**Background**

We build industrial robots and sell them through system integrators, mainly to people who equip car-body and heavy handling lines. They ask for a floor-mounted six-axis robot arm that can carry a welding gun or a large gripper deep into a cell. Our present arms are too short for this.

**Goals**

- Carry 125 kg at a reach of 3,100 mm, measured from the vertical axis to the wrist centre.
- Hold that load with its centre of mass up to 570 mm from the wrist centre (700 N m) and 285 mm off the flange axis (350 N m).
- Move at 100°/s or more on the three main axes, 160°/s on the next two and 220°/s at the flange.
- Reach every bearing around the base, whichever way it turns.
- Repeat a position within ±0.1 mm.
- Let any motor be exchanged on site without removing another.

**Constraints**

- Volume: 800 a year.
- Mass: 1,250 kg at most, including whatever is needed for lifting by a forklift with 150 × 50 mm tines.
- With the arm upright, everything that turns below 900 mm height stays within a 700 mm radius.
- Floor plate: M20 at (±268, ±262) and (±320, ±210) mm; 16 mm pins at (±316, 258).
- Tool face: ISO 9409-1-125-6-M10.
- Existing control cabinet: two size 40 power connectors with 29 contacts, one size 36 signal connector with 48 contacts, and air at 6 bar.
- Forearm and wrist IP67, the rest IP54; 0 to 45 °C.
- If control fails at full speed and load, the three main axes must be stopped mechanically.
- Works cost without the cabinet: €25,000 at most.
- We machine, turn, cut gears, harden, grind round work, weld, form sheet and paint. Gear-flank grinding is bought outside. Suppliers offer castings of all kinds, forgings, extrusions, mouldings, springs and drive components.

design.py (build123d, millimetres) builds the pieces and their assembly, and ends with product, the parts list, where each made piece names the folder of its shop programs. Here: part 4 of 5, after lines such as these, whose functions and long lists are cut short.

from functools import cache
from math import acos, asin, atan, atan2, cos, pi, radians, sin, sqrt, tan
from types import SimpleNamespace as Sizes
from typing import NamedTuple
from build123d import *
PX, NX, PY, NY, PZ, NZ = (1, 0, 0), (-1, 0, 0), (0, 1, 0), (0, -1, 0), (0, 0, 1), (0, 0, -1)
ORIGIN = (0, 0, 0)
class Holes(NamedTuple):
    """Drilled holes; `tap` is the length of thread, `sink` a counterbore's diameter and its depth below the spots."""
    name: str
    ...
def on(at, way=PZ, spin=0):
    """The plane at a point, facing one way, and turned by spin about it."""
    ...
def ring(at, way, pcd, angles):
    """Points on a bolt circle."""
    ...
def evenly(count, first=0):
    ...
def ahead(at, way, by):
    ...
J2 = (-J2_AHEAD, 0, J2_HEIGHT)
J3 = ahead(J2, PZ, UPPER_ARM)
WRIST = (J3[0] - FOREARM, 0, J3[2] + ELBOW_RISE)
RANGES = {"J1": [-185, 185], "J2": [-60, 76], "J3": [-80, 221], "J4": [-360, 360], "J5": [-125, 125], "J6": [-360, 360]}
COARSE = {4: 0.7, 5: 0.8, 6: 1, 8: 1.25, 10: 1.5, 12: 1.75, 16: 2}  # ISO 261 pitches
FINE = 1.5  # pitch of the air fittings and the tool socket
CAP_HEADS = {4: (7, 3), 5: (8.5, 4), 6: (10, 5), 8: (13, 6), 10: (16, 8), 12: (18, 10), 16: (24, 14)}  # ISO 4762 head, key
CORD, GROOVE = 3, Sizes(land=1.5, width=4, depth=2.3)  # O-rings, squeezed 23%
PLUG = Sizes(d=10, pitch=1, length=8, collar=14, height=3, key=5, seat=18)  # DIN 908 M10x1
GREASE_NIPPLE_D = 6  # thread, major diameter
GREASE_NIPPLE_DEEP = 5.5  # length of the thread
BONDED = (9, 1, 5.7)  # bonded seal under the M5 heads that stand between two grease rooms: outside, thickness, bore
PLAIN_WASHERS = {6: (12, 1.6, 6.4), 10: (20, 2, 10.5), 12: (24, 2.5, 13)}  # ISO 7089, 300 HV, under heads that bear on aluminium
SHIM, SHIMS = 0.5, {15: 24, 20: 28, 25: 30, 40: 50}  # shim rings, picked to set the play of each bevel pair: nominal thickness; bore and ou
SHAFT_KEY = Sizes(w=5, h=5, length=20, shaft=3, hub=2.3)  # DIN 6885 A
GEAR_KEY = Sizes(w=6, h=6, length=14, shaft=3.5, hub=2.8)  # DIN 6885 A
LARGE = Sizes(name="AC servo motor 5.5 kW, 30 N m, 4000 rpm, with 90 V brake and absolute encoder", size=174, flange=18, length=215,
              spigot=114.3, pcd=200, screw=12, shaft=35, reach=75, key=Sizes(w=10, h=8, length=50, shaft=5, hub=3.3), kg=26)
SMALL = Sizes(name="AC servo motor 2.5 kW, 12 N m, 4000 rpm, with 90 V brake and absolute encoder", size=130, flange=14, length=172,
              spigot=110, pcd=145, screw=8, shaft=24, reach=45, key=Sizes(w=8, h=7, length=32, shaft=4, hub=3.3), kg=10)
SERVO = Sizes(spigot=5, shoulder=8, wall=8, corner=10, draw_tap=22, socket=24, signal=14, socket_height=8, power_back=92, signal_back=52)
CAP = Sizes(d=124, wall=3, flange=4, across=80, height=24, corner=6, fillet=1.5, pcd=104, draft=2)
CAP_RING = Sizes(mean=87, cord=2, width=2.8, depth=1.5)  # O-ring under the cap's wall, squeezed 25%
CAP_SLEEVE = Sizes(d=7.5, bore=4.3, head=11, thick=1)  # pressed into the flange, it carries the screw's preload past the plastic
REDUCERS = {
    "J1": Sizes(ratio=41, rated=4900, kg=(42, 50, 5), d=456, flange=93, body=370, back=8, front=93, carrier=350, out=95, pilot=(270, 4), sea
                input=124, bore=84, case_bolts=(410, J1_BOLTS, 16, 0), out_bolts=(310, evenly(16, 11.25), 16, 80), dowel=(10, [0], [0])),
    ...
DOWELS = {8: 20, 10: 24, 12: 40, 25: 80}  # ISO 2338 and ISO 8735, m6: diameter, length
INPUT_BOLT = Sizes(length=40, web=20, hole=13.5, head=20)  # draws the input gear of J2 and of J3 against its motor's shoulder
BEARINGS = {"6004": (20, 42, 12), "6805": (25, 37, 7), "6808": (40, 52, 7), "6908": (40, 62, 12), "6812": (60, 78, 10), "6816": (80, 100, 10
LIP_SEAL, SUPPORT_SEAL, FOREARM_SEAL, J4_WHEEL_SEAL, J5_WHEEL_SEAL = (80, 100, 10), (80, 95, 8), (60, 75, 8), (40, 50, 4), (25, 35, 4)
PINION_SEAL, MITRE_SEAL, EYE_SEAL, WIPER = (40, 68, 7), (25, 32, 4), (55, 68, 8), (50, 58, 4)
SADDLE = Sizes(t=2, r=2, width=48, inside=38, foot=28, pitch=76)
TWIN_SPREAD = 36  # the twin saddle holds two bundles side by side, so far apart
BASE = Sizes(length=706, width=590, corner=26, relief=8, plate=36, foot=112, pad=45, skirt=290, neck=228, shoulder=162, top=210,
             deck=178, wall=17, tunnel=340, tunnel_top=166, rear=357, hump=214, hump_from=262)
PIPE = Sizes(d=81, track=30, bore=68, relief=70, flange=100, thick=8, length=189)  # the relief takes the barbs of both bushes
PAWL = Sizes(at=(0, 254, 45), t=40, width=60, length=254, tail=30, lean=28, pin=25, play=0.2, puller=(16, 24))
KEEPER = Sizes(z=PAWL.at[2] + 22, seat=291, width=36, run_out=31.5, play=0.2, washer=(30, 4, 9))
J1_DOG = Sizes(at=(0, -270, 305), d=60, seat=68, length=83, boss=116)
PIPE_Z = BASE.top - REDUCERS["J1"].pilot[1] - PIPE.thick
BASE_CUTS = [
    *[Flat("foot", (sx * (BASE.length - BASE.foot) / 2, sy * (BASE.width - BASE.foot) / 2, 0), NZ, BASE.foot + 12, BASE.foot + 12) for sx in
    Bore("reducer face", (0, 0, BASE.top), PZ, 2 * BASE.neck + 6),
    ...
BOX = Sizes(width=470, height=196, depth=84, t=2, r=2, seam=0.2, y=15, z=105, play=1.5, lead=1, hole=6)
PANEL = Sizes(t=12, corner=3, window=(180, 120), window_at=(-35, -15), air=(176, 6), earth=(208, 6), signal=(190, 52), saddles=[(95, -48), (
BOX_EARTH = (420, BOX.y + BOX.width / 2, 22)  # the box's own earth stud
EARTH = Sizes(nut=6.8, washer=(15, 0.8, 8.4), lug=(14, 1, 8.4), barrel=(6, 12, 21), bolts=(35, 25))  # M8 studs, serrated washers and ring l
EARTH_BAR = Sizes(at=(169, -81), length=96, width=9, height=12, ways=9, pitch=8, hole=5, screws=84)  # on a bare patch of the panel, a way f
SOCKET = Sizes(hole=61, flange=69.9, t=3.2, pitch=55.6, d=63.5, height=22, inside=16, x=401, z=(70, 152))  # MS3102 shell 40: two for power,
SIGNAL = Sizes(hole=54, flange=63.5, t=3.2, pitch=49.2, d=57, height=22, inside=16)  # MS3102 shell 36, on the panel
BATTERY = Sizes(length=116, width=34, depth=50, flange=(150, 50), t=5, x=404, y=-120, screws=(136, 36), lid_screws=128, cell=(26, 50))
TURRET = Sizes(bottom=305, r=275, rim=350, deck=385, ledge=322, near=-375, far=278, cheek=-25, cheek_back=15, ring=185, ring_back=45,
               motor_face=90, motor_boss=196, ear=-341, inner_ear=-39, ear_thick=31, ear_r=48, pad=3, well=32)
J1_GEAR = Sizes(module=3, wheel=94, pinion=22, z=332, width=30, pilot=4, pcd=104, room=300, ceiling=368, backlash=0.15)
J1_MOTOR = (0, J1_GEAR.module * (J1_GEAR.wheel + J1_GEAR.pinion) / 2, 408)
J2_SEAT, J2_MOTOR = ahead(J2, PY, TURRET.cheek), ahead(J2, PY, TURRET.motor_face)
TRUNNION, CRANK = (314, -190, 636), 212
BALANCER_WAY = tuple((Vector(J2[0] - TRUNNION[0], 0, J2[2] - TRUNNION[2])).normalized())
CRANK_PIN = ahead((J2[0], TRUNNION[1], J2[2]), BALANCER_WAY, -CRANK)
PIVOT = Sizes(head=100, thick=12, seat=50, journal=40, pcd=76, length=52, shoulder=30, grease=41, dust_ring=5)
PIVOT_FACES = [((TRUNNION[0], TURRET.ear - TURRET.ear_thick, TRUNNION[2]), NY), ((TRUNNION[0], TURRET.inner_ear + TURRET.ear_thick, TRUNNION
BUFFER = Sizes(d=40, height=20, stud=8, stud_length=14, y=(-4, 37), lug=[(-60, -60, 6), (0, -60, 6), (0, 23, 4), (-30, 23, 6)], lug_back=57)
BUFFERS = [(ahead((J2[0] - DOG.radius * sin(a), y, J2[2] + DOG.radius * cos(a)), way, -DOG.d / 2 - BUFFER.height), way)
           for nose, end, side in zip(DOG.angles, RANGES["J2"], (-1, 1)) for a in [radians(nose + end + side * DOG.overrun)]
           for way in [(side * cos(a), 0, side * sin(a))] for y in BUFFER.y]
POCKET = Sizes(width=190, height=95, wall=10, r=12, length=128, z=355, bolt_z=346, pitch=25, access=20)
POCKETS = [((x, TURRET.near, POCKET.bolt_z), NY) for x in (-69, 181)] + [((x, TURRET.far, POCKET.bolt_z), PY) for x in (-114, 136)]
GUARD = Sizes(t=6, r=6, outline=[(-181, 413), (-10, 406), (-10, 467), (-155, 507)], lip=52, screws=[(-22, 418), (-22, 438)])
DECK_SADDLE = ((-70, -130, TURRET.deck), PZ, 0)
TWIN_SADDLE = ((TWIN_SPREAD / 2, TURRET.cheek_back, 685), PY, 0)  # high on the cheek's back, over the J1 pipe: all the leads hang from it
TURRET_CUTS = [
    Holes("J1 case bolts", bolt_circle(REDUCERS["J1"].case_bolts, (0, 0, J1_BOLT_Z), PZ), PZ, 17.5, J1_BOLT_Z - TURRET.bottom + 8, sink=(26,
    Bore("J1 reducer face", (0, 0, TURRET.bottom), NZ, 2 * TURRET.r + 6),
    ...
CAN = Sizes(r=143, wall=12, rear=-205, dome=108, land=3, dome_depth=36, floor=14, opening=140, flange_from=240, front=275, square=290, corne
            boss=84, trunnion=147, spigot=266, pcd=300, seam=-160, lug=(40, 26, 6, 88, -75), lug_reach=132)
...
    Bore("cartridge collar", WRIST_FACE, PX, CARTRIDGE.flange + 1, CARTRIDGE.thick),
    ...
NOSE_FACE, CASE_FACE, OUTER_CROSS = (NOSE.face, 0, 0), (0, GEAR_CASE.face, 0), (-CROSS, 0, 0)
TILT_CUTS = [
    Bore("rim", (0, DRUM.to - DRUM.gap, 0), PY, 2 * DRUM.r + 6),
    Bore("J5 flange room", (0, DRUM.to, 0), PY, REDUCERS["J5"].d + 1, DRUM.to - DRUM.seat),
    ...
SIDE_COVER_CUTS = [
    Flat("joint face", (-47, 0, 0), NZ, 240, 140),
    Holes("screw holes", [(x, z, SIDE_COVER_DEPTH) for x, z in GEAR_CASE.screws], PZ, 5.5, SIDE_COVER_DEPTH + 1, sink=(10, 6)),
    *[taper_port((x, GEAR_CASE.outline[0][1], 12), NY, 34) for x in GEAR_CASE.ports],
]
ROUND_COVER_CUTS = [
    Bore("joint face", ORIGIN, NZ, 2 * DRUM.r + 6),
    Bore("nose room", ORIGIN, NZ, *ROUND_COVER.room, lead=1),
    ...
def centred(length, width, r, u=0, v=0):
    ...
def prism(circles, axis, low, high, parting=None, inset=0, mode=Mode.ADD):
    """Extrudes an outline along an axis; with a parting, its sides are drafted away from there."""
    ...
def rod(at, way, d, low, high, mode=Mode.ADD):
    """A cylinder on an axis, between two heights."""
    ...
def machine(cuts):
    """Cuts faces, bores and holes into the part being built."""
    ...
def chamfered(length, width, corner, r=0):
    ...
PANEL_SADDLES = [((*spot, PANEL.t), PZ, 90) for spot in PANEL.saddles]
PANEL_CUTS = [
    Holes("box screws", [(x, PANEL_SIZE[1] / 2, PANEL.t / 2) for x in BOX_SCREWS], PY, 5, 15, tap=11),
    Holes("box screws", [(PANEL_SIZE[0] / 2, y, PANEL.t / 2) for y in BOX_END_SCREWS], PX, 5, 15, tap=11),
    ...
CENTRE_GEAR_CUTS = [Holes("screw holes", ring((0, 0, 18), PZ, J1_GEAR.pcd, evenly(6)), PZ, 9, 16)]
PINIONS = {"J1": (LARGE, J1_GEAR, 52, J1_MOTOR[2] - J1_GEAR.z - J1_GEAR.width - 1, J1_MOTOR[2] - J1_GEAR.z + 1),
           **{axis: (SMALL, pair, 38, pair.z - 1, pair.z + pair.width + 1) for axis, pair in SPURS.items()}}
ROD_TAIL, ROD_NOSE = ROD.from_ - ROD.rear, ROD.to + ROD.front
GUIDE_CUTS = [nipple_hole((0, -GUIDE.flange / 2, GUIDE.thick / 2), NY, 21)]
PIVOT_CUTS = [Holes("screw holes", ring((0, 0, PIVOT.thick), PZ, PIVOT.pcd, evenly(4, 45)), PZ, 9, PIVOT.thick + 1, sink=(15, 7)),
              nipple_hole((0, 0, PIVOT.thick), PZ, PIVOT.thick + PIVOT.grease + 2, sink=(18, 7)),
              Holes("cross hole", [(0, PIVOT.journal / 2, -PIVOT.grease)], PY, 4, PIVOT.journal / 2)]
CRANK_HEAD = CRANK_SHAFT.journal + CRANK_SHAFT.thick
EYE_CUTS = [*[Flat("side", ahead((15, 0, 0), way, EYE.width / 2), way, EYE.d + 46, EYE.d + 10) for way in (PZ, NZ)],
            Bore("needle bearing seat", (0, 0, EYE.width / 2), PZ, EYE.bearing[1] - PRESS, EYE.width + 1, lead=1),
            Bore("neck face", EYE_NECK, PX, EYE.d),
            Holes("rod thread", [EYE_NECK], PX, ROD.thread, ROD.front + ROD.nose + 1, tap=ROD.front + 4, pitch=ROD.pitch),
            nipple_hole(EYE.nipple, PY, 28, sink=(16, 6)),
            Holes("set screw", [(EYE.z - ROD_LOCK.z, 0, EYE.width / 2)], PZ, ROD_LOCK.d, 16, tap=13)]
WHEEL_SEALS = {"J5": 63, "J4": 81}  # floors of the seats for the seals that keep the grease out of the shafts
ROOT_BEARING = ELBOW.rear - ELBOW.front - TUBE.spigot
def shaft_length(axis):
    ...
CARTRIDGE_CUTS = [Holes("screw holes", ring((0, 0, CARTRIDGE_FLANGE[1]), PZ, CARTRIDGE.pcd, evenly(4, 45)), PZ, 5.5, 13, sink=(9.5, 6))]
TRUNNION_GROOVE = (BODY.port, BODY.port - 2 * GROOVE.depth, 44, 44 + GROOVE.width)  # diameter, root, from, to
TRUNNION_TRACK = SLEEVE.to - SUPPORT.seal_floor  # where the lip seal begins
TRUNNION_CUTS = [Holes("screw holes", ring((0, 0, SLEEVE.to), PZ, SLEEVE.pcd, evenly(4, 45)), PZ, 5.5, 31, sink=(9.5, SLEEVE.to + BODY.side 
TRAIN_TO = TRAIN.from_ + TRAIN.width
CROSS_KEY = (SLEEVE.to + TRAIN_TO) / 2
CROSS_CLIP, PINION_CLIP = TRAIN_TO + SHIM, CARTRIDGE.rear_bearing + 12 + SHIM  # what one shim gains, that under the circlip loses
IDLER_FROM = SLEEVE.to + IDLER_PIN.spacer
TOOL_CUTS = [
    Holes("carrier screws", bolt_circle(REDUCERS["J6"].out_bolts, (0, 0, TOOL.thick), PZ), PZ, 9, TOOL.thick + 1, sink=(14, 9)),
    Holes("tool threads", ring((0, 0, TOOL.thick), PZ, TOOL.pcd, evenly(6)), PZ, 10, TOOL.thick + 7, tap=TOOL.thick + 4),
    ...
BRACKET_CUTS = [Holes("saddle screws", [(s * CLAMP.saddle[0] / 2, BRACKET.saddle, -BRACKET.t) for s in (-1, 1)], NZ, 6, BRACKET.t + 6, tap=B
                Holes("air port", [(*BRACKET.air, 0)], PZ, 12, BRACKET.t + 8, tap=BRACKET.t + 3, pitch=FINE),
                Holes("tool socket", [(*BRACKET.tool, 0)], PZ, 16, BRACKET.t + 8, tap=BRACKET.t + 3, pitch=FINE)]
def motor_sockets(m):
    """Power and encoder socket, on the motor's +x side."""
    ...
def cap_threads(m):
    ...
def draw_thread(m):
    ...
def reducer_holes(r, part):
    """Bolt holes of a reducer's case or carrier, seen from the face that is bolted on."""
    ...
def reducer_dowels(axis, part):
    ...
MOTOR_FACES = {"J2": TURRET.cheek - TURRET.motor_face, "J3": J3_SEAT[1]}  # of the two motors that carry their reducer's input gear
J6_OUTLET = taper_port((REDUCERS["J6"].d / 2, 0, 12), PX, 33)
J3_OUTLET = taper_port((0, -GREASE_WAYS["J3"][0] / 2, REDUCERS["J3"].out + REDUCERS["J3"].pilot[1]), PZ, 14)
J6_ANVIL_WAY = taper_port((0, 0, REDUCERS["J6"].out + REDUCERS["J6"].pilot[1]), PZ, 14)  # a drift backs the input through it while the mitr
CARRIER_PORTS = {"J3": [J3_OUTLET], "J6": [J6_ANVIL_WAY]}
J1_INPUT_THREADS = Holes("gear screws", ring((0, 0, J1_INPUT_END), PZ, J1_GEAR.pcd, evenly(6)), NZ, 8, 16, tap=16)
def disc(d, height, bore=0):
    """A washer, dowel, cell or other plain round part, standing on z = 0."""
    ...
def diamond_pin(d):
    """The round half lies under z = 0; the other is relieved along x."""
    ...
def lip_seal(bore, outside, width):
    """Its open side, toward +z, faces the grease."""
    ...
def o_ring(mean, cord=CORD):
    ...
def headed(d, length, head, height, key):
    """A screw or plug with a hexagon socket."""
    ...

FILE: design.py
LID_THREADS = Holes("lid screws", [(s * BATTERY.lid_screws / 2, 0, BATTERY.t) for s in (-1, 1)], PZ, 4, BATTERY.t, tap=BATTERY.t)
CELL_SPOTS = [((k - 1.5) * (BATTERY.cell[0] + 2), 0, BATTERY.t - BATTERY.cell[1]) for k in range(4)]


def battery_case():
    b = BATTERY
    with BuildPart() as case:
        prism(centred(*b.flange, 5), "Z", 0, b.t)
        prism(centred(b.length, b.width, 3), "Z", -b.depth, 0)
        for spot in CELL_SPOTS:
            rod(spot, PZ, b.cell[0] + 0.4, 0, b.cell[1], Mode.SUBTRACT)
        with GridLocations(*b.screws, 2, 2):
            Hole(2.2)
        machine([LID_THREADS])
    return case.part


def battery_lid():
    with BuildPart() as lid:
        prism(chamfered(BATTERY.lid_screws + 14, BATTERY.width + 4, 13), "Z", 0, 2)
        with GridLocations(BATTERY.lid_screws, 0, 2, 1):
            Hole(2.2)
    return lid.part


# ======== Where everything sits ========

def at(point=ORIGIN, way=PZ, spin=0):
    return on(point, way, spin).location


def up(frame, z):
    return frame * Pos(0, 0, z)


def down(frame, z):
    return frame * at((0, 0, z), NZ)


def heads(frame, cuts, name, lift=0, flip=False):
    """Places of the screws in the holes of that name: in their counterbores, or lift above the face."""
    return [frame * at(ahead(spot, cut.way, lift - (cut.sink[1] if cut.sink else 0)), -Vector(cut.way) if flip else cut.way)
            for cut in cuts if cut.name == name for spot in cut.spots]


def key_place(frame, key, d, middle):
    return frame * Plane((d / 2 - key.shaft, 0, middle), x_dir=PZ, z_dir=PX).location


WORLD, SHOULDER, ELBOW_AT, WRIST_AT = Pos(), Pos(J2), Pos(J3), Pos(WRIST)
FOREARM_AT, GEARBOX_AT = ELBOW_AT * at(ELBOW_FRONT, NX), ELBOW_AT * at(GEARBOX, NX)
BALANCER_AT = Plane(TRUNNION, x_dir=PY, z_dir=BALANCER_WAY).location
EYE_AT = Plane(CRANK_PIN, x_dir=-Vector(BALANCER_WAY), z_dir=NY).location
PANEL_AT, BOX_AT = at((BASE.rear, BOX.y, BOX.z), PX), at((BASE.rear + BOX.depth, BOX.y, BOX.z), NX, 180)
BATTERY_AT = at((BATTERY.x, BOX.y + BATTERY.y, BOX.z + BOX.height / 2), PZ, 90)
SOCKETS_AT = [at((SOCKET.x, BOX.y + BOX.width / 2, z), PY) for z in SOCKET.z]
SIGNAL_AT, EARTH_BAR_AT = PANEL_AT * at((*PANEL.signal, 0), NZ), PANEL_AT * Pos(*EARTH_BAR.at, PANEL.t)
STUDS_AT = [PANEL_AT * at((*PANEL.earth, PANEL.t), PZ, 270), at(ahead(BOX_EARTH, NY, BOX.t), NY, 180)]  # the inside faces round the two earth studs
LUG_SEAT = EARTH.washer[1] + EARTH.nut  # a nut locks each stud on its serrated washer, and a second one holds the lugs
LUGS_AT = [up(STUDS_AT[0], LUG_SEAT), up(STUDS_AT[0], LUG_SEAT + EARTH.lug[1]) * Rot(0, 0, -45), up(STUDS_AT[1], LUG_SEAT)]
CLAMPS_AT = [SHOULDER * at(point, NY, spin) for point, spin in CLAMPS]
BRACKET_AT = ELBOW_AT * at((BRACKET.x, BRACKET.y, BRACKET.z), PZ, 180)
SADDLES_AT = [*[("upper arm", frame * Pos(0, CLAMP.saddle[1], CLAMP.t)) for frame in CLAMPS_AT], ("elbow", BRACKET_AT * at((0, BRACKET.saddle, -BRACKET.t), NZ)),
              ("turret", at(*DECK_SADDLE)), *[("base", PANEL_AT * at(*seat)) for seat in PANEL_SADDLES]]
TWIN_AT = at(*TWIN_SADDLE)
WRIST_IN, INNER_CROSS_AT, OUTER_CROSS_AT = WRIST_AT * at(way=PX), WRIST_AT * at(way=NY), WRIST_AT * at(OUTER_CROSS, NY)
IDLER_AT = WRIST_AT * at((-CROSS / 2, 0, 0), NY, 180 / TRAIN.idler)
BEVEL_WHEEL_AT, MITRE_GEAR_AT = WRIST_AT * at(ORIGIN, PY, 180), WRIST_AT * at(OUTER_CROSS, NX, 180)
SIDE_COVER_AT, ROUND_COVER_AT = up(WRIST_AT * at(CASE_FACE, NY), GEAR_CASE.gasket), WRIST_AT * at((0, DRUM.to, 0), PY)
# Reducers: place, the bodies of case, carrier and input, and the input's turn
GEARING = {"J1": (at((0, 0, TURRET.bottom), NZ), "turret", "base", "J1 input", 0),
           "J2": (at(J2_SEAT, NY), "turret", "upper arm", "J2 motor", 0),
           "J3": (ELBOW_AT * at(J3_SEAT, NY), "elbow", "upper arm", "J3 motor", 0),
           "J4": (WRIST_AT * at((J4_SEAT, 0, 0), NX), "elbow", "wrist", "J4 shaft", 0),
           "J5": (WRIST_AT * at(J5_SEAT, PY), "hand", "wrist", "J5 input", 180),
           "J6": (WRIST_AT * at(NOSE_FACE, NX), "hand", "flange", "J6 input", 180)}
TOOL_AT = up(GEARING["J6"][0], REDUCERS["J6"].out)
# Motors: size, place, the body that carries it, the turn of its sockets and of its rotor
MOTORS = {"J1": (LARGE, at(J1_MOTOR), "turret", 180, 90),
          "J2": (LARGE, at(J2_MOTOR, PY), "turret", 90, 0),
          "J3": (LARGE, ELBOW_AT * at(way=PY), "elbow", 180, 0),
          **{axis: (SMALL, ELBOW_AT * at(WRIST_MOTORS[axis], PX), "elbow", 270 if axis == "J4" else 0, 180 + pair.angle + (pair.angle * pair.wheel + 180) / pair.pinion)
             for axis, pair in SPURS.items()}}
HOUSINGS_AT = {axis: frame * Rot(0, 0, spin) for axis, (_, frame, _, spin, _) in MOTORS.items()}
ROTORS_AT = {axis: frame * Rot(0, 0, spin) for axis, (_, frame, _, _, spin) in MOTORS.items()}
PINIONS_AT = {axis: ROTORS_AT[axis] * at(way=NZ) for axis in PINIONS}
MOTOR_SIZES = {"Large": (LARGE, ("J1", "J2", "J3")), "Small": (SMALL, ("J4", "J5", "J6"))}
WASHERS = {12: (44, 4, 13.5), 8: (30, 4, 9)}  # wide washers under the pinions' draw bolts
DRAW_BOLTS = {"J1": 25, "J4": 55, "J5": 40, "J6": 20}
# Bearings: place, then body and piece that take the outer ring, and the same for the inner ring (None: it floats)
BEARINGS_AT = {
    "6805": [(up(GEARBOX_AT, 24), "elbow", "Elbow casing-1", "J6 shaft", "J6 wheel-1"),
             (up(GEARBOX_AT, 50), "J5 shaft", "J5 wheel-1", "J6 shaft", "J6 wheel-1"),
             *[(up(WRIST_IN, SMALL_MITRE.shoulder + z), "J5 shaft", "Bevel pinion-1", "J6 shaft", "Mitre shaft-1") for z in (7, 0)]],
    "6808": [(up(GEARBOX_AT, 68), "J4 shaft", "J4 wheel-1", "J5 shaft", "J5 wheel-1")],
    "6812": [(up(GEARBOX_AT, ROOT_BEARING), "elbow", "Forearm-1", "J4 shaft", "J4 wheel-1")],
    "6908": [(up(WRIST_IN, z), "wrist", "Wrist cartridge-1", "J5 shaft", "Bevel pinion-1") for z in (CARTRIDGE.from_, CARTRIDGE.rear_bearing)],
    "6816": [(up(INNER_CROSS_AT, SLEEVE.to - 10), "hand", "Tilt housing-1", "wrist", None)],
    "6004": [*[(up(INNER_CROSS_AT, z), "wrist", "Wrist trunnion-1", "inner cross shaft", "Cross shaft-1") for z in (SLEEVE.from_, SLEEVE.to - 12)],
             *[(up(OUTER_CROSS_AT, z), "hand", "Bearing sleeve-1", "outer cross shaft", "Cross shaft-2") for z in (SLEEVE.from_, SLEEVE.to - 12)],
             (up(IDLER_AT, IDLER_FROM), "idler", "Idler gear-1", "hand", "Idler pin-1")],
}
GUIDE_AT = up(BALANCER_AT, CAN.front + END_PLATE.thick)
BUSHES_AT = [up(BALANCER_AT * at(way=way), CAN.trunnion) for way in (NX, PX)]
# Shaft seals: kind, size, then body, place and housing of each copy
SEALS = {
    "Lip seal": ("rotary shaft seal with dust lip, type AS", LIP_SEAL, [("turret", down(WORLD, J1_GEAR.ceiling + LIP_SEAL[2] + 0.5), "Turret-1")]),
    "Support seal": ("rotary shaft seal with dust lip, type AS", SUPPORT_SEAL, [("hand", up(INNER_CROSS_AT, TRUNNION_TRACK), "Tilt housing-1")]),
    "Forearm seal": ("rotary shaft seal, type A", FOREARM_SEAL, [("elbow", down(FOREARM_AT, ROOT_SEAL), "Forearm-1"),
                                                                 ("elbow", up(FOREARM_AT, BULKHEAD.face - FOREARM_SEAL[2] - 1), "Forearm-1")]),
    "J4 wheel seal": ("sealing ring, type G", J4_WHEEL_SEAL, [("J4 shaft", down(GEARBOX_AT, WHEEL_SEALS["J4"]), "J4 wheel-1")]),
    "J5 wheel seal": ("sealing ring, type G", J5_WHEEL_SEAL, [("J5 shaft", down(GEARBOX_AT, WHEEL_SEALS["J5"]), "J5 wheel-1")]),
    "Pinion seal": ("rotary shaft seal, type A", PINION_SEAL, [("wrist", down(WRIST_IN, CARTRIDGE.seal + PINION_SEAL[2]), "Wrist cartridge-1")]),
    "Mitre seal": ("sealing ring, type G", MITRE_SEAL, [("J5 shaft", down(WRIST_IN, MITRE_SHAFT.seal_to), "Bevel pinion-1")]),
    "Eye seal": ("rotary shaft seal, type A", EYE_SEAL, [("balancer rod", place, "Rod eye-1") for place in (up(EYE_AT, EYE.seal), down(EYE_AT, -EYE.seal))]),  # old grease leaves past the lips
    "Rod wiper": ("wiper ring", WIPER, [("balancer", up(GUIDE_AT, GUIDE.thick - WIPER[2]), "Rod guide-1")]),
}
# O-rings: the spigot that each surrounds, and where its copies lie
O_RINGS = {
    **{f"{axis} case O ring": (REDUCERS[axis].body, [(case, up(frame, GROOVE.depth / 2))]) for axis, (frame, case, *_) in GEARING.items()},
    **{f"{axis} carrier O ring": (r.seal, [(GEARING[axis][2], up(GEARING[axis][0], r.out - GROOVE.depth / 2 * r.out / abs(r.out)))]) for axis, r in REDUCERS.items()},
    **{f"{size} motor O ring": (m.spigot, [(MOTORS[a][2], up(HOUSINGS_AT[a], GROOVE.depth / 2)) for a in axes]) for size, (m, axes) in MOTOR_SIZES.items()},
    "Forearm O ring": (ELBOW.pilot, [("elbow", up(FOREARM_AT, GROOVE.depth / 2))]),
    "Round cover O ring": (REDUCERS["J5"].body, [("hand", up(ROUND_COVER_AT, GROOVE.depth / 2))]),
}


def of(body, places):
    return [(body, place) for place in places]


def reducer_heads(axis, part):
    return heads(GEARING[axis][0], [reducer_holes(REDUCERS[axis], part)], "bolt holes")


# Washers and bonded seals under screw heads: size, places
SEATS = {"Keeper washer": (KEEPER.washer, of("base", heads(WORLD, BASE_CUTS, "keeper screw"))),
         "Trunnion seal": (BONDED, of("wrist", heads(INNER_CROSS_AT, TRUNNION_CUTS, "screw holes"))),
         "Forearm washer": (PLAIN_WASHERS[12], of("elbow", heads(ELBOW_AT, ELBOW_CUTS, "forearm bolts", ROOT_BOLTS[3]))),
         "Wrist washer": (PLAIN_WASHERS[10], of("wrist", heads(WRIST_AT, BODY_CUTS, "flange bolts", BODY.flange_from - WRIST_FACE[0], flip=True))),
         "Cover washer": (PLAIN_WASHERS[6], of("hand", heads(ROUND_COVER_AT, ROUND_COVER_CUTS, "screw holes")))}
# Where a reducer's case covers the back of its carrier, the carrier's dowel is pressed into the link, so that no press force passes through the main bearings
DOWELLED_LINKS = {"J1 carrier dowel": "Base-1", "J2 carrier dowel": "Upper arm-1", "J3 carrier dowel": "Upper arm-1", "J4 carrier dowel": "Wrist body-1", "J6 carrier dowel": "Tool flange-1"}
# Dowels, half in each reducer's case and carrier: diameter, the piece that the round half is pressed into, place
REDUCER_DOWELS = {holes.name: (holes.d, DOWELLED_LINKS.get(holes.name, f"{axis} reducer {part}-1"),
                               [(body, frame * Plane(spot, x_dir=spot[:2], z_dir=Vector(holes.way) * (-1 if holes.name in DOWELLED_LINKS else 1)).location) for spot in holes.spots])
                  for axis, (frame, *carriers) in GEARING.items() for part, body in zip(("case", "carrier"), carriers) for holes in [reducer_dowels(axis, part)]}


def seated(name):
    (_, t, _), places = SEATS[name]
    return [(body, up(place, t)) for body, place in places]


# Socket cap screws, ISO 4762 class 12.9, set with a sealing thread locker, and in aluminium tightened as class 8.8: thread, length, places
SCREWS = {
    "Keeper screw": (8, 16, seated("Keeper washer")),
    "Panel screw": (8, 25, of("base", heads(WORLD, BASE_CUTS, "panel screws", PANEL.t))),
    "Box screw": (5, 10, of("base", heads(PANEL_AT, PANEL_CUTS, "box screws", BOX.t))),
    "Socket screw": (4, 12, of("base", heads(PANEL_AT, PANEL_CUTS, "socket screws", SIGNAL.t))),
    "Earth bar screw": (4, 20, of("base", heads(PANEL_AT, PANEL_CUTS, "earth bar screws", EARTH_BAR.height))),
    "Battery lid screw": (4, 6, of("base", heads(BATTERY_AT, [LID_THREADS], "lid screws", 2))),
    "J1 carrier bolt": (16, 110, of("base", reducer_heads("J1", "carrier"))),
    "Centre gear screw": (8, 25, of("J1 input", heads(Pos(0, 0, J1_GEAR.z), CENTRE_GEAR_CUTS, "screw holes"))),
    "J1 case bolt": (16, 65, of("turret", heads(WORLD, TURRET_CUTS, "J1 case bolts"))),
    "Pocket bolt": (12, 25, of("turret", heads(WORLD, TURRET_CUTS, "pocket bolts", POCKET.wall))),
    "Guard screw": (8, 20, of("turret", heads(WORLD, TURRET_CUTS, "guard screws", GUARD.t)) + of("elbow", heads(ELBOW_AT, ELBOW_CUTS, "guard screws", GUARD.t))),
    "J2 case bolt": (12, 50, of("turret", reducer_heads("J2", "case"))),
    "J2 carrier bolt": (16, 50, of("upper arm", heads(SHOULDER, ARM_CUTS, "J2 carrier bolts"))),
    "Pivot screw": (8, 20, of("turret", [p for point, way in PIVOT_FACES for p in heads(at(point, way), PIVOT_CUTS, "screw holes")])),
    "Crank bolt": (16, 120, of("upper arm", [up(SHOULDER * at(ARM_PIN, NY), CRANK_HEAD - 16)])),
    "End plate bolt": (12, 45, of("balancer", heads(up(BALANCER_AT, CAN.front), END_PLATE_CUTS, "bolt holes"))),

    "Balancer cap screw": (6, 16, of("balancer", heads(BALANCER_AT, CAN_CUTS, "cap screws", CAN_CAP.t))),
    "Clamp screw": (8, 20, of("upper arm", heads(SHOULDER, ARM_CUTS, "clamp screws", CLAMP.t))),
    "Saddle screw": (6, 8, [(body, frame * Pos(s * CLAMP.saddle[0] / 2, 0, SADDLE.t)) for body, frame in SADDLES_AT for s in (-1, 1)]
                     + of("turret", [TWIN_AT * Pos(s * (SADDLE.pitch + TWIN_SPREAD) / 2, 0, SADDLE.t) for s in (-1, 1)])),
    "J3 carrier bolt": (12, 30, of("upper arm", heads(SHOULDER, ARM_CUTS, "J3 carrier bolts"))),
    "J3 case bolt": (10, 40, of("elbow", reducer_heads("J3", "case"))),
    "Stop bolt": (12, 40, of("elbow", heads(ELBOW_AT, ELBOW_CUTS, "stop bolts", J3_STOP.t))),
    "Forearm bolt": (12, 50, seated("Forearm washer")),
    "Bracket screw": (6, 16, of("elbow", heads(FOREARM_AT, TUBE_CUTS, "bracket screws", BRACKET.t))),
    "J4 case bolt": (8, 40, of("elbow", reducer_heads("J4", "case"))),
    "J4 carrier bolt": (10, 45, seated("Wrist washer")),
    "Cartridge screw": (5, 16, of("wrist", heads(WRIST_IN, CARTRIDGE_CUTS, "screw holes"))),
    "Trunnion screw": (5, 30, seated("Trunnion seal")),
    "J5 carrier bolt": (8, 65, of("wrist", reducer_heads("J5", "carrier"))),
    "J5 case bolt": (6, 40, seated("Cover washer")),
    "Idler screw": (8, 30, of("hand", [up(IDLER_AT, IDLER_PIN.screw_seat)])),
    "Side cover screw": (5, 35, of("hand", heads(SIDE_COVER_AT, SIDE_COVER_CUTS, "screw holes"))),
    "J6 case bolt": (8, 40, of("hand", reducer_heads("J6", "case"))),
    "Tool flange screw": (8, 25, of("flange", heads(TOOL_AT, TOOL_CUTS, "carrier screws"))),
    **{f"{size} motor bolt": (m.screw, length, [(MOTORS[a][2], HOUSINGS_AT[a] * Pos(p)) for a in axes for p in ring((0, 0, m.flange), PZ, m.pcd, evenly(4, 45))])
       for (size, (m, axes)), length in zip(MOTOR_SIZES.items(), (40, 25))},
    **{f"{a} draw bolt": (m.screw, DRAW_BOLTS[a], [(f"{a} motor", up(PINIONS_AT[a], end + WASHERS[m.screw][1]))]) for a, (m, *_, end) in PINIONS.items()},
    **{f"{a} draw bolt": (LARGE.screw, INPUT_BOLT.length, [(f"{a} motor", up(GEARING[a][0], face + LARGE.reach + 2 + INPUT_BOLT.web))]) for a, face in MOTOR_FACES.items()},
    "Encoder cap screw": (4, 12, [(body, p) for a, (m, _, body, *_) in MOTORS.items() for p in heads(HOUSINGS_AT[a], [cap_threads(m)], "cap screws", CAP.flange + CAP_SLEEVE.thick)]),
}
# Every piece's copies: the body that carries each, and its place
PLACES = {
    "Base": [("base", WORLD)],
    "Cable pipe": [("base", Pos(0, 0, PIPE_Z))],
    "Cable bush": of("base", [up(WORLD, PIPE_Z + PIPE.length), down(WORLD, BASE.deck)]),
    "Stop pawl": [("stop pawl", up(at(PAWL.at, NY, PAWL.lean), -PAWL.t / 2))],
    "Pawl pin": of("base", heads(WORLD, BASE_CUTS, "pawl pin", -DOWELS[PAWL.pin])),
    "Connector panel": [("base", PANEL_AT)],
    "Connector box": [("base", BOX_AT)],
    "Power socket": of("base", SOCKETS_AT),
    "Signal socket": [("base", SIGNAL_AT)],
    "Battery case": [("base", BATTERY_AT)],
    "Battery lid": [("base", up(BATTERY_AT, BATTERY.t))],
    "Cell": of("base", [BATTERY_AT * Pos(spot) for spot in CELL_SPOTS]),
    "Tapping screw": of("base", [*[up(frame, SOCKET.t) * p for frame in SOCKETS_AT for p in GridLocations(SOCKET.pitch, SOCKET.pitch, 2, 2)],
                                 *[up(BATTERY_AT, BATTERY.t) * p for p in GridLocations(*BATTERY.screws, 2, 2)]]),
    "Air fitting": of("base", heads(PANEL_AT, PANEL_CUTS, "air port")) + of("elbow", heads(BRACKET_AT, BRACKET_CUTS, "air port")),
    "Tool socket": of("elbow", heads(BRACKET_AT, BRACKET_CUTS, "tool socket")),
    "Earth nut": of("base", [*[up(stud, EARTH.washer[1]) for stud in STUDS_AT], *[up(lug, EARTH.lug[1]) for lug in LUGS_AT[1:]]]),
    "Serrated washer": of("base", STUDS_AT),
    "Earth lug": of("base", LUGS_AT),
    "Earth bar": [("base", EARTH_BAR_AT)],
    "Box earth bolt": [("base", at(BOX_EARTH, PY))],
    "Earth bolt": of("base", heads(PANEL_AT, PANEL_CUTS, "earth stud")),
    "Centre gear": [("J1 input", Pos(0, 0, J1_GEAR.z))],
    "Turret": [("turret", WORLD)],
    "Stop dog": [("turret", at(J1_DOG.at, NZ))],
    "Fork pocket": of("turret", [at(ahead((x, y, POCKET.z), way, POCKET.width / 2), PZ, 180 * (way == PY)) for (x, y, _), way in POCKETS]),
    "Cable guard": [("turret", at((0, TURRET.near, 0), NY))],
    "Stop buffer": of("turret", [at(*place) for place in BUFFERS]),
    "Pivot pin": of("turret", [at(*place) for place in PIVOT_FACES]),
    "Grease plug": [*of("turret", heads(WORLD, TURRET_CUTS, "grease ports")), *of("elbow", heads(ELBOW_AT, ELBOW_CUTS, "grease ports")),
                    *of("hand", heads(ROUND_COVER_AT, ROUND_COVER_CUTS, "grease ports"))],
    "Taper plug": [(body, place) for body, frame, cuts in
                   (("turret", WORLD, TURRET_CUTS), ("elbow", ELBOW_AT, ELBOW_CUTS), ("wrist", WRIST_AT, BODY_CUTS), ("hand", WRIST_AT, TILT_CUTS),
                    ("elbow", FOREARM_AT, TUBE_CUTS), ("hand", SIDE_COVER_AT, SIDE_COVER_CUTS), ("hand", GEARING["J6"][0], [J6_OUTLET]),
                    ("base", WORLD, BASE_CUTS), ("upper arm", SHOULDER, ARM_CUTS), ("upper arm", GEARING["J3"][0], [J3_OUTLET]), ("flange", GEARING["J6"][0], [J6_ANVIL_WAY]))
                   for place in heads(frame, cuts, "taper port", -1)],
    "Grease nipple": [(body, *heads(frame, cuts, "grease nipple")) for body, frame, cuts in
                      (("balancer rod", EYE_AT, EYE_CUTS), ("balancer", GUIDE_AT, GUIDE_CUTS), *[("turret", at(*face), PIVOT_CUTS) for face in PIVOT_FACES])],
    "Balancer can": [("balancer", BALANCER_AT)],
    "Balancer end plate": [("balancer", up(BALANCER_AT, CAN.front))],
    "Balancer cap": [("balancer", up(BALANCER_AT, CAN.rear - CAN_CAP.t))],
    "Rod guide": [("balancer", GUIDE_AT)],
    "Pivot bush": of("balancer", BUSHES_AT),
    "Pivot O ring": of("balancer", [up(frame, (BUSH.thick + 0.2) / 2) for frame in BUSHES_AT]),
    **{f"{which.title()} spring": [("balancer", up(BALANCER_AT, z))] for which, z in SPRING_FROM.items()},
    "Balancer rod": [("balancer rod", BALANCER_AT)],
    "Spring plate": [("balancer rod", up(BALANCER_AT, ROD.from_))],
    "Rod nut": [("balancer rod", up(BALANCER_AT, ROD.from_ - SPRING_PLATE.thick - NUT.height))],
    "Rod eye": [("balancer rod", EYE_AT)],
    "Eye set screw": of("balancer rod", heads(EYE_AT, EYE_CUTS, "set screw")),
    "Needle bearing": [("balancer rod", up(EYE_AT, -EYE.bearing[2] / 2))],
    "Upper arm": [("upper arm", SHOULDER)],
    "Crank pin": [("upper arm", SHOULDER * at(ARM_PIN, NY))],
    "Clamp plate": of("upper arm", CLAMPS_AT),
    "Cable saddle": SADDLES_AT,
    "Twin saddle": [("turret", TWIN_AT)],
    "J3 reducer cap": [("upper arm", up(GEARING["J3"][0], REDUCERS["J3"].out + REDUCERS["J3"].pilot[1]))],
    "Elbow casing": [("elbow", ELBOW_AT)],
    "Elbow guard": [("elbow", ELBOW_AT * at((0, ELBOW_GUARD.y + GUARD.t, 0), NY))],
    "Stop block": [("elbow", ELBOW_AT * at(J3_SEAT, NY, STOP_ANGLE))],
    "Stop dowel": of("elbow", heads(ELBOW_AT, ELBOW_CUTS, "stop dowels", J3_STOP.t - DOWELS[J3_STOP.dowel])),
    "Forearm": [("elbow", FOREARM_AT)],
    "Forearm dowel": of("elbow", heads(ELBOW_AT, ELBOW_CUTS, "forearm dowel", -ROOT_DOWEL.length / 2)),
    "Cable bracket": [("elbow", BRACKET_AT)],
    **{f"{a} wheel": [(f"{a} shaft", GEARBOX_AT)] for a in SHAFTS},
    **{f"{a} drive shaft": [(f"{a} shaft", up(GEARBOX_AT, s.rear))] for a, s in SHAFTS.items()},
    "Steady bush": [("J6 shaft", up(GEARBOX_AT, SHAFTS["J6"].rear + (shaft_length("J6") - STEADY.length) / 2))],
    "Shaft key": [(f"{a} shaft", key_place(up(GEARBOX_AT, s.rear), SHAFT_KEY, s.end, s.seat / 2)) for a, s in SHAFTS.items()],
    "Wrist body": [("wrist", WRIST_AT)],
    "Wrist cartridge": [("wrist", WRIST_IN)],
    "Wrist trunnion": [("wrist", INNER_CROSS_AT)],
    "Trunnion O ring": [("wrist", up(INNER_CROSS_AT, sum(TRUNNION_GROOVE[2:]) / 2))],
    "Bevel pinion": [("J5 shaft", WRIST_IN)],
    "Large circlip": [("J5 shaft", up(WRIST_IN, PINION_CLIP))],
    "Bevel wheel": [("J5 input", BEVEL_WHEEL_AT)],
    "Mitre shaft": [("J6 shaft", WRIST_IN)],
    "Sealing cap": [("J6 shaft", up(WRIST_IN, SMALL_MITRE.front + 1))],
    "Mitre needle bearing": [("J5 shaft", up(WRIST_IN, MITRE_SHAFT.needle_from))],
    "Mitre gear": [("J6 input", MITRE_GEAR_AT)],
    "Cross shaft": (crosses := [("inner cross shaft", INNER_CROSS_AT), ("outer cross shaft", OUTER_CROSS_AT)]),
    "Train gear": crosses,
    "Gear key": [(body, key_place(frame, GEAR_KEY, 20, CROSS_KEY)) for body, frame in crosses],
    "Small circlip": [*[(body, up(frame, CROSS_CLIP)) for body, frame in crosses], ("hand", up(IDLER_AT, IDLER_FROM + 12))],
    "Shim 15": [("J6 input", up(MITRE_GEAR_AT, SMALL_MITRE.hub - SHIM))],
    "Shim 20": [*[(body, up(frame, z)) for body, frame in crosses for z in (SLEEVE.from_ - SHIM, TRAIN_TO)], ("J5 input", up(BEVEL_WHEEL_AT, LARGE_MITRE.hub - SHIM))],
    "Shim 25": [("J6 shaft", up(WRIST_IN, SMALL_MITRE.shoulder - SHIM))],
    "Shim 40": of("J5 shaft", [up(WRIST_IN, z - SHIM) for z in (LARGE_MITRE.shoulder, PINION_CLIP)]),
    "Tilt housing": [("hand", WRIST_AT)],
    "Bearing sleeve": [("hand", OUTER_CROSS_AT)],
    "Idler pin": [("hand", IDLER_AT)],
    "Idler gear": [("idler", IDLER_AT)],
    "Cover gasket": [("hand", WRIST_AT * at(CASE_FACE, NY))],
    "Side cover": [("hand", SIDE_COVER_AT)],
    "Round cover": [("hand", ROUND_COVER_AT)],
    "Tool flange": [("flange", TOOL_AT)],
    **{f"{a} reducer {part}": [(g[k], g[0] * Rot(0, 0, g[4] * (k == 3)))] for a, g in GEARING.items() for k, part in enumerate(("case", "carrier", "input"), 1)},
    **{f"{size} motor {part}": [(MOTORS[a][2], HOUSINGS_AT[a]) for a in axes] for size, (_, axes) in MOTOR_SIZES.items() for part in ("housing", "stator", "brake", "encoder")},
    **{f"{size} motor rotor": [(f"{a} motor", ROTORS_AT[a]) for a in axes] for size, (_, axes) in MOTOR_SIZES.items()},
    **{f"{a} pinion": [(f"{a} motor", frame)] for a, frame in PINIONS_AT.items()},
    **{f"{size} washer": [(f"{a} motor", up(PINIONS_AT[a], PINIONS[a][-1])) for a in axes if a in PINIONS] for size, (_, axes) in MOTOR_SIZES.items()},
    "Encoder cap": [(body, up(HOUSINGS_AT[a], m.length)) for a, (m, _, body, *_) in MOTORS.items()],
    "Encoder cap O ring": [(body, up(HOUSINGS_AT[a], m.length + CAP_RING.depth / 2)) for a, (m, _, body, *_) in MOTORS.items()],
    "Encoder cap sleeve": [(body, p) for a, (m, _, body, *_) in MOTORS.items() for p in heads(HOUSINGS_AT[a], [cap_threads(m)], "cap screws")],
    **{name: [(body, HOUSINGS_AT[a] * at(motor_sockets(m)[k], PX)) for a, (m, _, body, *_) in MOTORS.items()] for k, name in enumerate(("Power plug", "Encoder plug"))},
    **{f"Bearing {name} {which} ring": [(row[k], row[0]) for row in rows] for name, rows in BEARINGS_AT.items() for which, k in (("outer", 1), ("inner", 3))},
    **{name: [copy[:2] for copy in copies] for name, (_, _, copies) in SEALS.items()},
    **{name: row[-1] for name, row in (O_RINGS | SEATS | REDUCER_DOWELS | SCREWS).items()},
}


def placed(name, piece):
    return [place * piece for _, place in PLACES[name]]


def screws(name):
    d, length, _ = SCREWS[name]
    return placed(name, headed(d, length, CAP_HEADS[d][0], d, CAP_HEADS[d][1]))


def o_rings(name):
    return placed(name, o_ring(O_RINGS[name][0] + 2 * GROOVE.land + GROOVE.width))


def seals(name):
    return placed(name, lip_seal(*SEALS[name][1]))


def dowels(name, d=0):
    return placed(name, disc(d, DOWELS[d]) if d else diamond_pin(REDUCER_DOWELS[name][0]))


# ======== Pieces ========

YELLOW, GREY, BLACK = "#e6dc14 paint", "#66646a paint", "#1e1e20 paint"
# The aluminium links are solution treated and aged to T6 at the foundry
IRON, ALLOY, GEAR_STEEL, TOUGH_STEEL, PLATE, SHEET = "ductile iron", "aluminium A356", "case-hardening steel 16MnCr5", "alloy steel 42CrMo4", "mild steel S235", "steel DC01"
MADE = {
    (IRON, GREY): ["Base"],
    (IRON, YELLOW): ["Turret", "Upper arm", "Balancer can", "Balancer end plate"],
    (ALLOY, YELLOW): ["Elbow casing", "Forearm", "Wrist body", "Tilt housing", "Side cover", "Round cover"],
    (GEAR_STEEL, "ground steel"): ["Centre gear", *[f"{a} pinion" for a in PINIONS], *[f"{a} wheel" for a in SHAFTS], "Bevel pinion", "Bevel wheel",
                                   "Mitre gear", "Mitre shaft", "Cross shaft", "Train gear", "Idler gear"],
    (GEAR_STEEL, "blackened steel"): ["Crank pin"],
    (TOUGH_STEEL, "bright steel"): [*[f"{a} drive shaft" for a in SHAFTS], "Idler pin"],
    (TOUGH_STEEL, "blackened steel"): ["Pivot pin", "Tool flange", "Stop dog"],
    ("structural steel S355", YELLOW): ["Stop block"],
    ("structural steel S355", GREY): ["Stop pawl"],
    (TOUGH_STEEL, "chrome"): ["Balancer rod"],
    ("steel C45", "bright steel"): ["Cable pipe", "Spring plate", "Wrist trunnion", "Bearing sleeve"],
    (IRON, BLACK): ["Rod eye"],
    ("aluminium 6061-T6", "aluminium"): ["Wrist cartridge"],
    ("phosphor bronze", "bronze"): ["Rod guide", "Pivot bush"],
    ("phenolic laminate", "brown plastic"): ["Steady bush"],
    ("acetal (POM)", "black plastic"): ["Cable bush"],
    ("spring steel", "blackened steel"): ["Outer spring", "Middle spring", "Inner spring"],
    (PLATE, GREY): ["Connector panel"],
    (PLATE, BLACK): ["Fork pocket"],
    (PLATE, YELLOW): ["Balancer cap", "Clamp plate"],
    (SHEET, GREY): ["Connector box"],
    (SHEET, YELLOW): ["Cable guard", "Elbow guard", "Cable saddle", "Cable bracket", "Twin saddle"],
    ("rubber NBR", "black rubber"): ["Cover gasket"],
    ("PBT-GF30", "#b3161b plastic"): ["Encoder cap"],
}
PAINTED_OVER = ("J2 carrier bolt", "J3 carrier bolt", "J3 case bolt", "Forearm bolt", "J4 carrier bolt", "J5 case bolt", "Side cover screw",
                "Balancer cap screw", "Clamp screw", "Saddle screw", "Guard screw", "Bracket screw", "Stop bolt")


def threads(holes):
    return [{"male": False, "d": holes.d, "pitch": holes.pitch or COARSE[holes.d], "from": spot, "to": ahead(spot, holes.way, -holes.tap)} for spot in holes.spots]


def male(d, pitch, top, bottom):
    return [{"male": True, "d": d, "pitch": pitch, "from": (0, 0, top), "to": (0, 0, bottom)}]


def bought(name, material, finish, grams, threads=()):
    return {"bought": name, "material": material, "finish": finish, "grams": grams, **({"threads": threads} if threads else {})}

def pieces():
    out = {name: {"folder": name.lower().replace(" ", "_"), "material": material, "finish": finish} for (material, finish), names in MADE.items() for name in names}
    out["Balancer rod"]["threads"] = male(ROD.thread, ROD.pitch, ROD.to + ROD.relief, ROD_NOSE) + male(ROD.thread, ROD.pitch, ROD_TAIL, ROD.from_ - 15)
    out["Rod eye"]["threads"] = threads(*[cut for cut in EYE_CUTS if cut.name == "rod thread"])
    for axis, r in REDUCERS.items():
        unit = f"{'hollow ' * (r.bore > 0)}cycloidal reducer {r.d} with main bearings and seal, {r.ratio} to 1, {r.rated} N m"
        for part, kg in zip(("case", "carrier", "input"), r.kg):
            holes = reducer_holes(r, part) if part != "input" else J1_INPUT_THREADS if axis == "J1" else None
            out[f"{axis} reducer {part}"] = bought(unit, "alloy steel", "bright steel" if part == "input" else BLACK, 1000 * kg, threads(holes) if holes and holes.tap else ())
    out["J6 reducer case"]["threads"] = threads(J6_OUTLET)
    for axis, ports in CARRIER_PORTS.items():
        out[f"{axis} reducer carrier"]["threads"] += threads(*ports)
    for size, (m, _) in MOTOR_SIZES.items():
        sockets = [{"male": True, "d": d, "pitch": 1, "from": p, "to": ahead(p, NX, SERVO.socket_height)} for p, d in zip(motor_sockets(m), (SERVO.socket, SERVO.signal))]
        out |= {f"{size} motor housing": bought(m.name, "aluminium", BLACK, 220 * m.kg, threads(cap_threads(m)) + sockets),
                f"{size} motor stator": bought(m.name, "electrical steel and copper", "copper", 420 * m.kg),
                f"{size} motor rotor": bought(m.name, "steel", "bright steel", 250 * m.kg, threads(draw_thread(m))),
                f"{size} motor brake": bought(m.name, "steel", "zinc steel", 100 * m.kg),
                f"{size} motor encoder": bought(m.name, "FR4", "green plastic", 120)}
        d, t, _ = WASHERS[m.screw]
        out[f"{size} washer"] = bought(f"wide washer M{m.screw}, {d} x {t}", "steel", "zinc steel", round(0.0056 * d * d * t))
    for name, (bore, outside, width) in BEARINGS.items():
        unit, grams = f"deep groove ball bearing {name} C3, {bore} x {outside} x {width}", 0.0042 * (outside**2 - bore**2) * width
        for which, share in (("outer", 0.75), ("inner", 0.25)):
            out[f"Bearing {name} {which} ring"] = bought(unit, "bearing steel", "ground steel", round(share * grams))
    out |= {name: {"bought": f"ORING {int(spigot + 2 * GROOVE.land + GROOVE.width - CORD)}x{CORD}", "material": "rubber NBR"} for name, (spigot, _) in O_RINGS.items()}
    out |= {name: {"bought": f"ISO4762 M{d}x{length}", "finish": YELLOW if name in PAINTED_OVER else "blackened steel"} for name, (d, length, _) in SCREWS.items()}
    out |= {name: {"bought": f"ISO7089 M{d}", "finish": YELLOW} for d, size in PLAIN_WASHERS.items() for name in SEATS if SEATS[name][0] == size}
    out |= {name: bought(f"hardened diamond dowel pin {d} x {DOWELS[d]}, shank m6, head g6", "bearing steel", "ground steel", round(0.005 * d * d * DOWELS[d]))
            for name, (d, *_) in REDUCER_DOWELS.items()}
    out |= {name: bought(f"{kind}, {bore} x {outside} x {width}, nbr", "rubber", "black rubber", round(0.0017 * (outside**2 - bore**2) * width))
            for name, (kind, (bore, outside, width), _) in SEALS.items()}
    out |= {f"Shim {bore}": bought(f"shim ring {bore} x {outside} x {SHIM}", "spring steel", "bright steel", round(0.003 * (outside**2 - bore**2), 1)) for bore, outside in SHIMS.items()}
    ring_nut = lambda d: [{"male": False, "d": d, "pitch": 1, "from": ORIGIN, "to": (0, 0, 1 - SERVO.socket_height)}]
    return out | {
        "J3 reducer cap": bought(out["J3 reducer case"]["bought"], "steel", YELLOW, 90),
        "Needle bearing": bought("needle roller bearing NK 55/25 with grease groove and hole, 55 x 68 x 25", "bearing steel", "ground steel", 180),
        "Mitre needle bearing": bought("drawn cup needle roller bearing HK 2520, 25 x 32 x 20", "bearing steel", "ground steel", 33),
        "Trunnion seal": bought("bonded seal {2} x {0} x {1}".format(*BONDED), "steel", "zinc steel", 0.2),
        "Sealing cap": bought("sealing cap DIN 443 18", "steel", "zinc steel", 3.5),
        "Grease nipple": bought("grease nipple M6, DIN 71412 A, straight", "zinc steel", "zinc steel", 3.1, male(GREASE_NIPPLE_D, COARSE[GREASE_NIPPLE_D], -GREASE_NIPPLE_DEEP, 0)),
        "Encoder cap O ring": {"bought": f"ORING {CAP_RING.mean - CAP_RING.cord}x{CAP_RING.cord}", "material": "rubber NBR"},
        "Encoder cap sleeve": bought(f"headed compression limiter for M4, knurled, {CAP_SLEEVE.d} x {CAP.flange}", "steel", "blackened steel", 1.5),
        "Pivot O ring": {"bought": f"ORING {BUSH.flange}x{PIVOT.dust_ring}", "material": "rubber NBR"},
        "Eye set screw": {"bought": f"ISO4026 M{ROD_LOCK.d}x{ROD_LOCK.length}"},
        "Pawl pin": bought(f"hardened dowel pin with extractor thread ISO 8735 {PAWL.pin} x {DOWELS[PAWL.pin]}", "bearing steel", "ground steel", 275),
        "Stop dowel": {"bought": f"ISO2338 {J3_STOP.dowel}x{DOWELS[J3_STOP.dowel]}"},
        "Trunnion O ring": {"bought": f"ORING {int(TRUNNION_GROOVE[1])}x{CORD}", "material": "rubber NBR"},
        "Large circlip": bought("shaft circlip DIN 471 40 x 1.75, groove 37.5 x 1.85", "spring steel", "blackened steel", 6.2),
        "Small circlip": bought("shaft circlip DIN 471 20 x 1.2, groove 19 x 1.3", "spring steel", "blackened steel", 1.3),
        "Shaft key": bought("parallel key DIN6885 A 5 x 5 x 20, steel C45", "steel C45", "bright steel", 3.7),
        "Gear key": bought("parallel key DIN6885 A 6 x 6 x 14, steel C45", "steel C45", "bright steel", 3.6),
        "Forearm dowel": {"bought": f"ISO2338 {ROOT_DOWEL.d}x{ROOT_DOWEL.length}"},
        "Rod nut": bought("all-metal lock nut M30x2", "steel", "zinc steel", 130, [{"male": False, "d": ROD.thread, "pitch": ROD.pitch, "from": ORIGIN, "to": (0, 0, NUT.height)}]),
        "Stop buffer": bought("urethane stop buffer 40 x 20 with M8 stud", "rubber", "black rubber", 55, male(BUFFER.stud, COARSE[BUFFER.stud], 0, -BUFFER.stud_length)),
        "Grease plug": bought("screw plug DIN908 M10x1 with sealing ring", "steel", "zinc steel", 7, male(PLUG.d, PLUG.pitch, 0, -PLUG.length)),
        "Taper plug": bought("taper screw plug DIN906 M10x1", "steel", "zinc steel", 4, male(PLUG.d, PLUG.pitch, 0, -PLUG.length)),
        "Power plug": bought("keyed circular motor plug, 6 pins, 600 V 46 A", "aluminium", BLACK, 70, ring_nut(SERVO.socket)),
        "Encoder plug": bought("keyed circular encoder plug, 10 pins, 3 A", "aluminium", BLACK, 25, ring_nut(SERVO.signal)),
        "Power socket": bought("keyed circular panel socket MS3102 40-10, sealed, 500 V, 29 pins: 4 of 80 A, 9 of 46 A, 16 of 13 A", "aluminium", BLACK, 170),
        "Signal socket": bought("keyed circular panel socket MS3102 36-10, sealed, 48 pins, 13 A", "aluminium", BLACK, 100),
        "Battery case": bought("panel battery case for 4 C cells, 6 V, with brass inserts and a lead fused at 0.5 A", "ABS", "black plastic", 110, threads(LID_THREADS)),
        "Battery lid": bought("lid of the battery case, with contacts", "ABS", "black plastic", 15),
        "Cell": bought("alkaline cell LR14 1.5 V", "steel", "zinc steel", 66),
        "Tapping screw": {"bought": "TAPPING 3.9x9.5"},
        "Air fitting": bought("push-in bulkhead air fitting M12x1.5 for 8 mm hose", "brass", "nickel", 25, male(12, FINE, 0, -PANEL.t)),
        "Tool socket": bought("M12 panel socket, A-coded, 8 pins, 30 V 2 A, thread M16x1.5", "brass", "nickel", 18, male(16, FINE, 0, -8)),
        "Earth bolt": {"bought": f"ISO4017 M8x{EARTH.bolts[0]}"},
        "Box earth bolt": {"bought": f"ISO4017 M8x{EARTH.bolts[1]}"},
        "Keeper washer": bought("wide washer M8, 30 x 4", "steel", "zinc steel", 20),
        "Serrated washer": bought("serrated lock washer DIN 6798 A 8.4", "spring steel", "zinc steel", 0.8),
        "Earth lug": bought("crimp ring terminal DIN 46234 8-6, for 6 mm2", "copper", "tin", 3),
        "Earth bar": bought("earth terminal bar, 9 screw ways for 1.5 to 10 mm2, 63 A", "brass", "brass", 75),
        "Earth nut": {"bought": "ISO4032 M8"},
    }


def every(*names):
    """All copies of these pieces; a name with a number is one copy."""
    return [copy for name in names for copy in ([f"{name}-{k + 1}" for k in range(len(PLACES[name]))] if name in PLACES else [name])]


def bodies():
    out = {}
    for name, places in PLACES.items():
        for copy, (body, _) in zip(every(name), places):
            out.setdefault(body, []).append(copy)
    return out


def motor_part(axis, part):
    return next(f"{size} {part}-{axes.index(axis) + 1}" for size, (_, axes) in MOTOR_SIZES.items() if axis in axes)


def joins():
    pressed = [("Cable pipe-1", "Base-1"), ("Pawl pin-1", "Base-1"), ("Stop dog-1", "Turret-1"),
               ("Rod guide-1", "Balancer end plate-1"), ("Pivot bush-1", "Balancer can-1"), ("Pivot bush-2", "Balancer can-1"), ("Needle bearing-1", "Rod eye-1"),
               ("Crank pin-1", "Upper arm-1"), ("Bearing sleeve-1", "Tilt housing-1"), ("Train gear-1", "Cross shaft-1"), ("Train gear-2", "Cross shaft-2"),
               ("Mitre needle bearing-1", "Bevel pinion-1"), ("Sealing cap-1", "Mitre shaft-1"), ("Bevel wheel-1", "J5 reducer input-1"), ("Mitre gear-1", "J6 reducer input-1"),
               *[(copy, f"Encoder cap-{k // 4 + 1}") for k, copy in enumerate(every("Encoder cap sleeve"))],
               *[(copy, "Elbow casing-1") for copy in every("Forearm dowel", "Stop dowel")],
               *[(copy, holder) for name, (_, holder, _) in REDUCER_DOWELS.items() for copy in every(name)],
               *[(copy, housing) for name, (_, _, copies) in SEALS.items() for copy, (_, _, housing) in zip(every(name), copies)],
               *[(f"{a} drive shaft-1", f"{a} wheel-1") for a in SHAFTS],  # their keyways are stopped with sealant
               *[(f"Bearing {name} {which} ring-{n}", row[k]) for name, rows in BEARINGS_AT.items() for n, row in enumerate(rows, 1) for which, k in (("outer", 2), ("inner", 4)) if row[k]]]
    clipped = zip(every("Large circlip", "Small circlip", "Cable bush"), every("Bevel pinion", "Cross shaft", "Idler pin", "Cable pipe", "Base"))
    return [[a, b, "press"] for a, b in pressed] + [[a, b, "snap"] for a, b in clipped] + [["Steady bush-1", "J6 drive shaft-1", "glue"]]  # retaining compound


# ======== Motion ========

def hinge(name, on_, moves, point, axis, **more):
    return {"name": name, "type": "hinge", "on": on_, "moves": moves, "at": tuple(point), "axis": axis, **more}


def joints():
    # J3's range is counted from the upper arm; the controller narrows it as J2 leans
    links = [("base", "turret", ORIGIN, PZ), ("turret", "upper arm", J2_SEAT, NY), ("upper arm", "elbow", GEARING["J3"][0].position, PY),
             ("elbow", "wrist", GEARING["J4"][0].position, PX), ("wrist", "hand", WRIST, PY), ("hand", "flange", TOOL_AT.position, NX)]
    shafts = [("J1 input", "turret", (0, 0, J1_GEAR.z), PZ), ("J4 shaft", "elbow", GEARBOX_AT.position, PX), ("J5 shaft", "elbow", GEARBOX_AT.position, PX),
              ("J5 input", "wrist", WRIST, PY), ("J6 shaft", "elbow", GEARBOX_AT.position, PX), ("inner cross shaft", "hand", WRIST, NY),
              ("idler", "hand", IDLER_AT.position, NY), ("outer cross shaft", "hand", OUTER_CROSS_AT.position, NY), ("J6 input", "hand", OUTER_CROSS_AT.position, NX),
              *[(f"{a} motor", body, frame.position, tuple(frame.z_axis.direction)) for a, (_, frame, body, *_) in MOTORS.items()]]
    return [*[hinge(name, *link, range=span) for (name, span), link in zip(RANGES.items(), links)],
            hinge("J1 stop", "base", "stop pawl", PAWL.at, PY, range=[0, 2 * PAWL.lean]),
            hinge("balancer swing", "turret", "balancer", TRUNNION, PY, range=[-21, 21]),
            {"name": "balancer stroke", "type": "slide", "on": "balancer", "moves": "balancer rod", "at": tuple(GUIDE_AT.position), "axis": BALANCER_WAY, "range": [0, 198]},
            *[hinge(name, body, name, point, axis) for name, body, point, axis in shafts]]


def couples():
    gear = lambda follows, drive, ratio, a, b: {"follows": follows, "drive": drive, "ratio": ratio, "between": [a, b]}
    turning_case = {"J1": -1, "J3": -1, "J5": -1}
    return [*[gear(g[3], a, REDUCERS[a].ratio * turning_case.get(a, 1), f"{a} reducer input-1", f"{a} reducer {'case' if a in turning_case else 'carrier'}-1") | {"unit": True}
              for a, g in GEARING.items()],
            gear("J1 motor", "J1 input", -J1_GEAR.wheel / J1_GEAR.pinion, "J1 pinion-1", "Centre gear-1"),
            gear("J5 shaft", "J5 input", -1, "Bevel pinion-1", "Bevel wheel-1"),
            gear("outer cross shaft", "J6 input", -1, "Cross shaft-2", "Mitre gear-1"),
            gear("idler", "outer cross shaft", -TRAIN.gear / TRAIN.idler, "Idler gear-1", "Train gear-2"),
            gear("inner cross shaft", "idler", -TRAIN.idler / TRAIN.gear, "Train gear-1", "Idler gear-1"),
            gear("J6 shaft", "inner cross shaft", -1, "Mitre shaft-1", "Cross shaft-1"),
            *[gear(f"{a} motor", f"{a} shaft", -pair.wheel / pair.pinion, f"{a} pinion-1", f"{a} wheel-1") for a, pair in SPURS.items()]]


# At the joint: rated and peak torque in N m (the lesser of motor x ratio x 0.8 and the reducer's rating), degrees a second
DRIVES = {"J1": (4200, 10500, 130), "J2": (4800, 12000, 115), "J3": (4400, 11000, 125), "J4": (780, 1950, 180), "J5": (780, 1950, 180), "J6": (410, 1020, 260)}
COUPLED = {"J5": "J4", "J6": "J5"}


# ======== Assembly ========

def put(way, travel, *names):
    return {"put": every(*names), "from": tuple(way), "travel": travel}


def group(name, first, *steps):
    return {"group": name, "steps": [{"put": every(*first)}, *steps]}


def some(name, first, count):
    return [f"{name}-{first + k}" for k in range(count)]


def reducer(axis, *steps):
    """A reducer's case gets its dowel on the bench; the input gears of J2 and J3 come loose, and go onto their motors."""
    out, parts = GEARING[axis][0].z_axis.direction, ("case", "carrier", "input")[:2 if axis in MOTOR_FACES else 3]
    return group(f"{axis} unit", [f"{axis} reducer {part}" for part in parts] + ["J3 reducer cap"] * (axis == "J3"), put(-out, 50, f"{axis} case dowel"), *steps)


def rings(name, number=1):
    return [f"Bearing {name} {which} ring-{number}" for which in ("outer", "inner")]
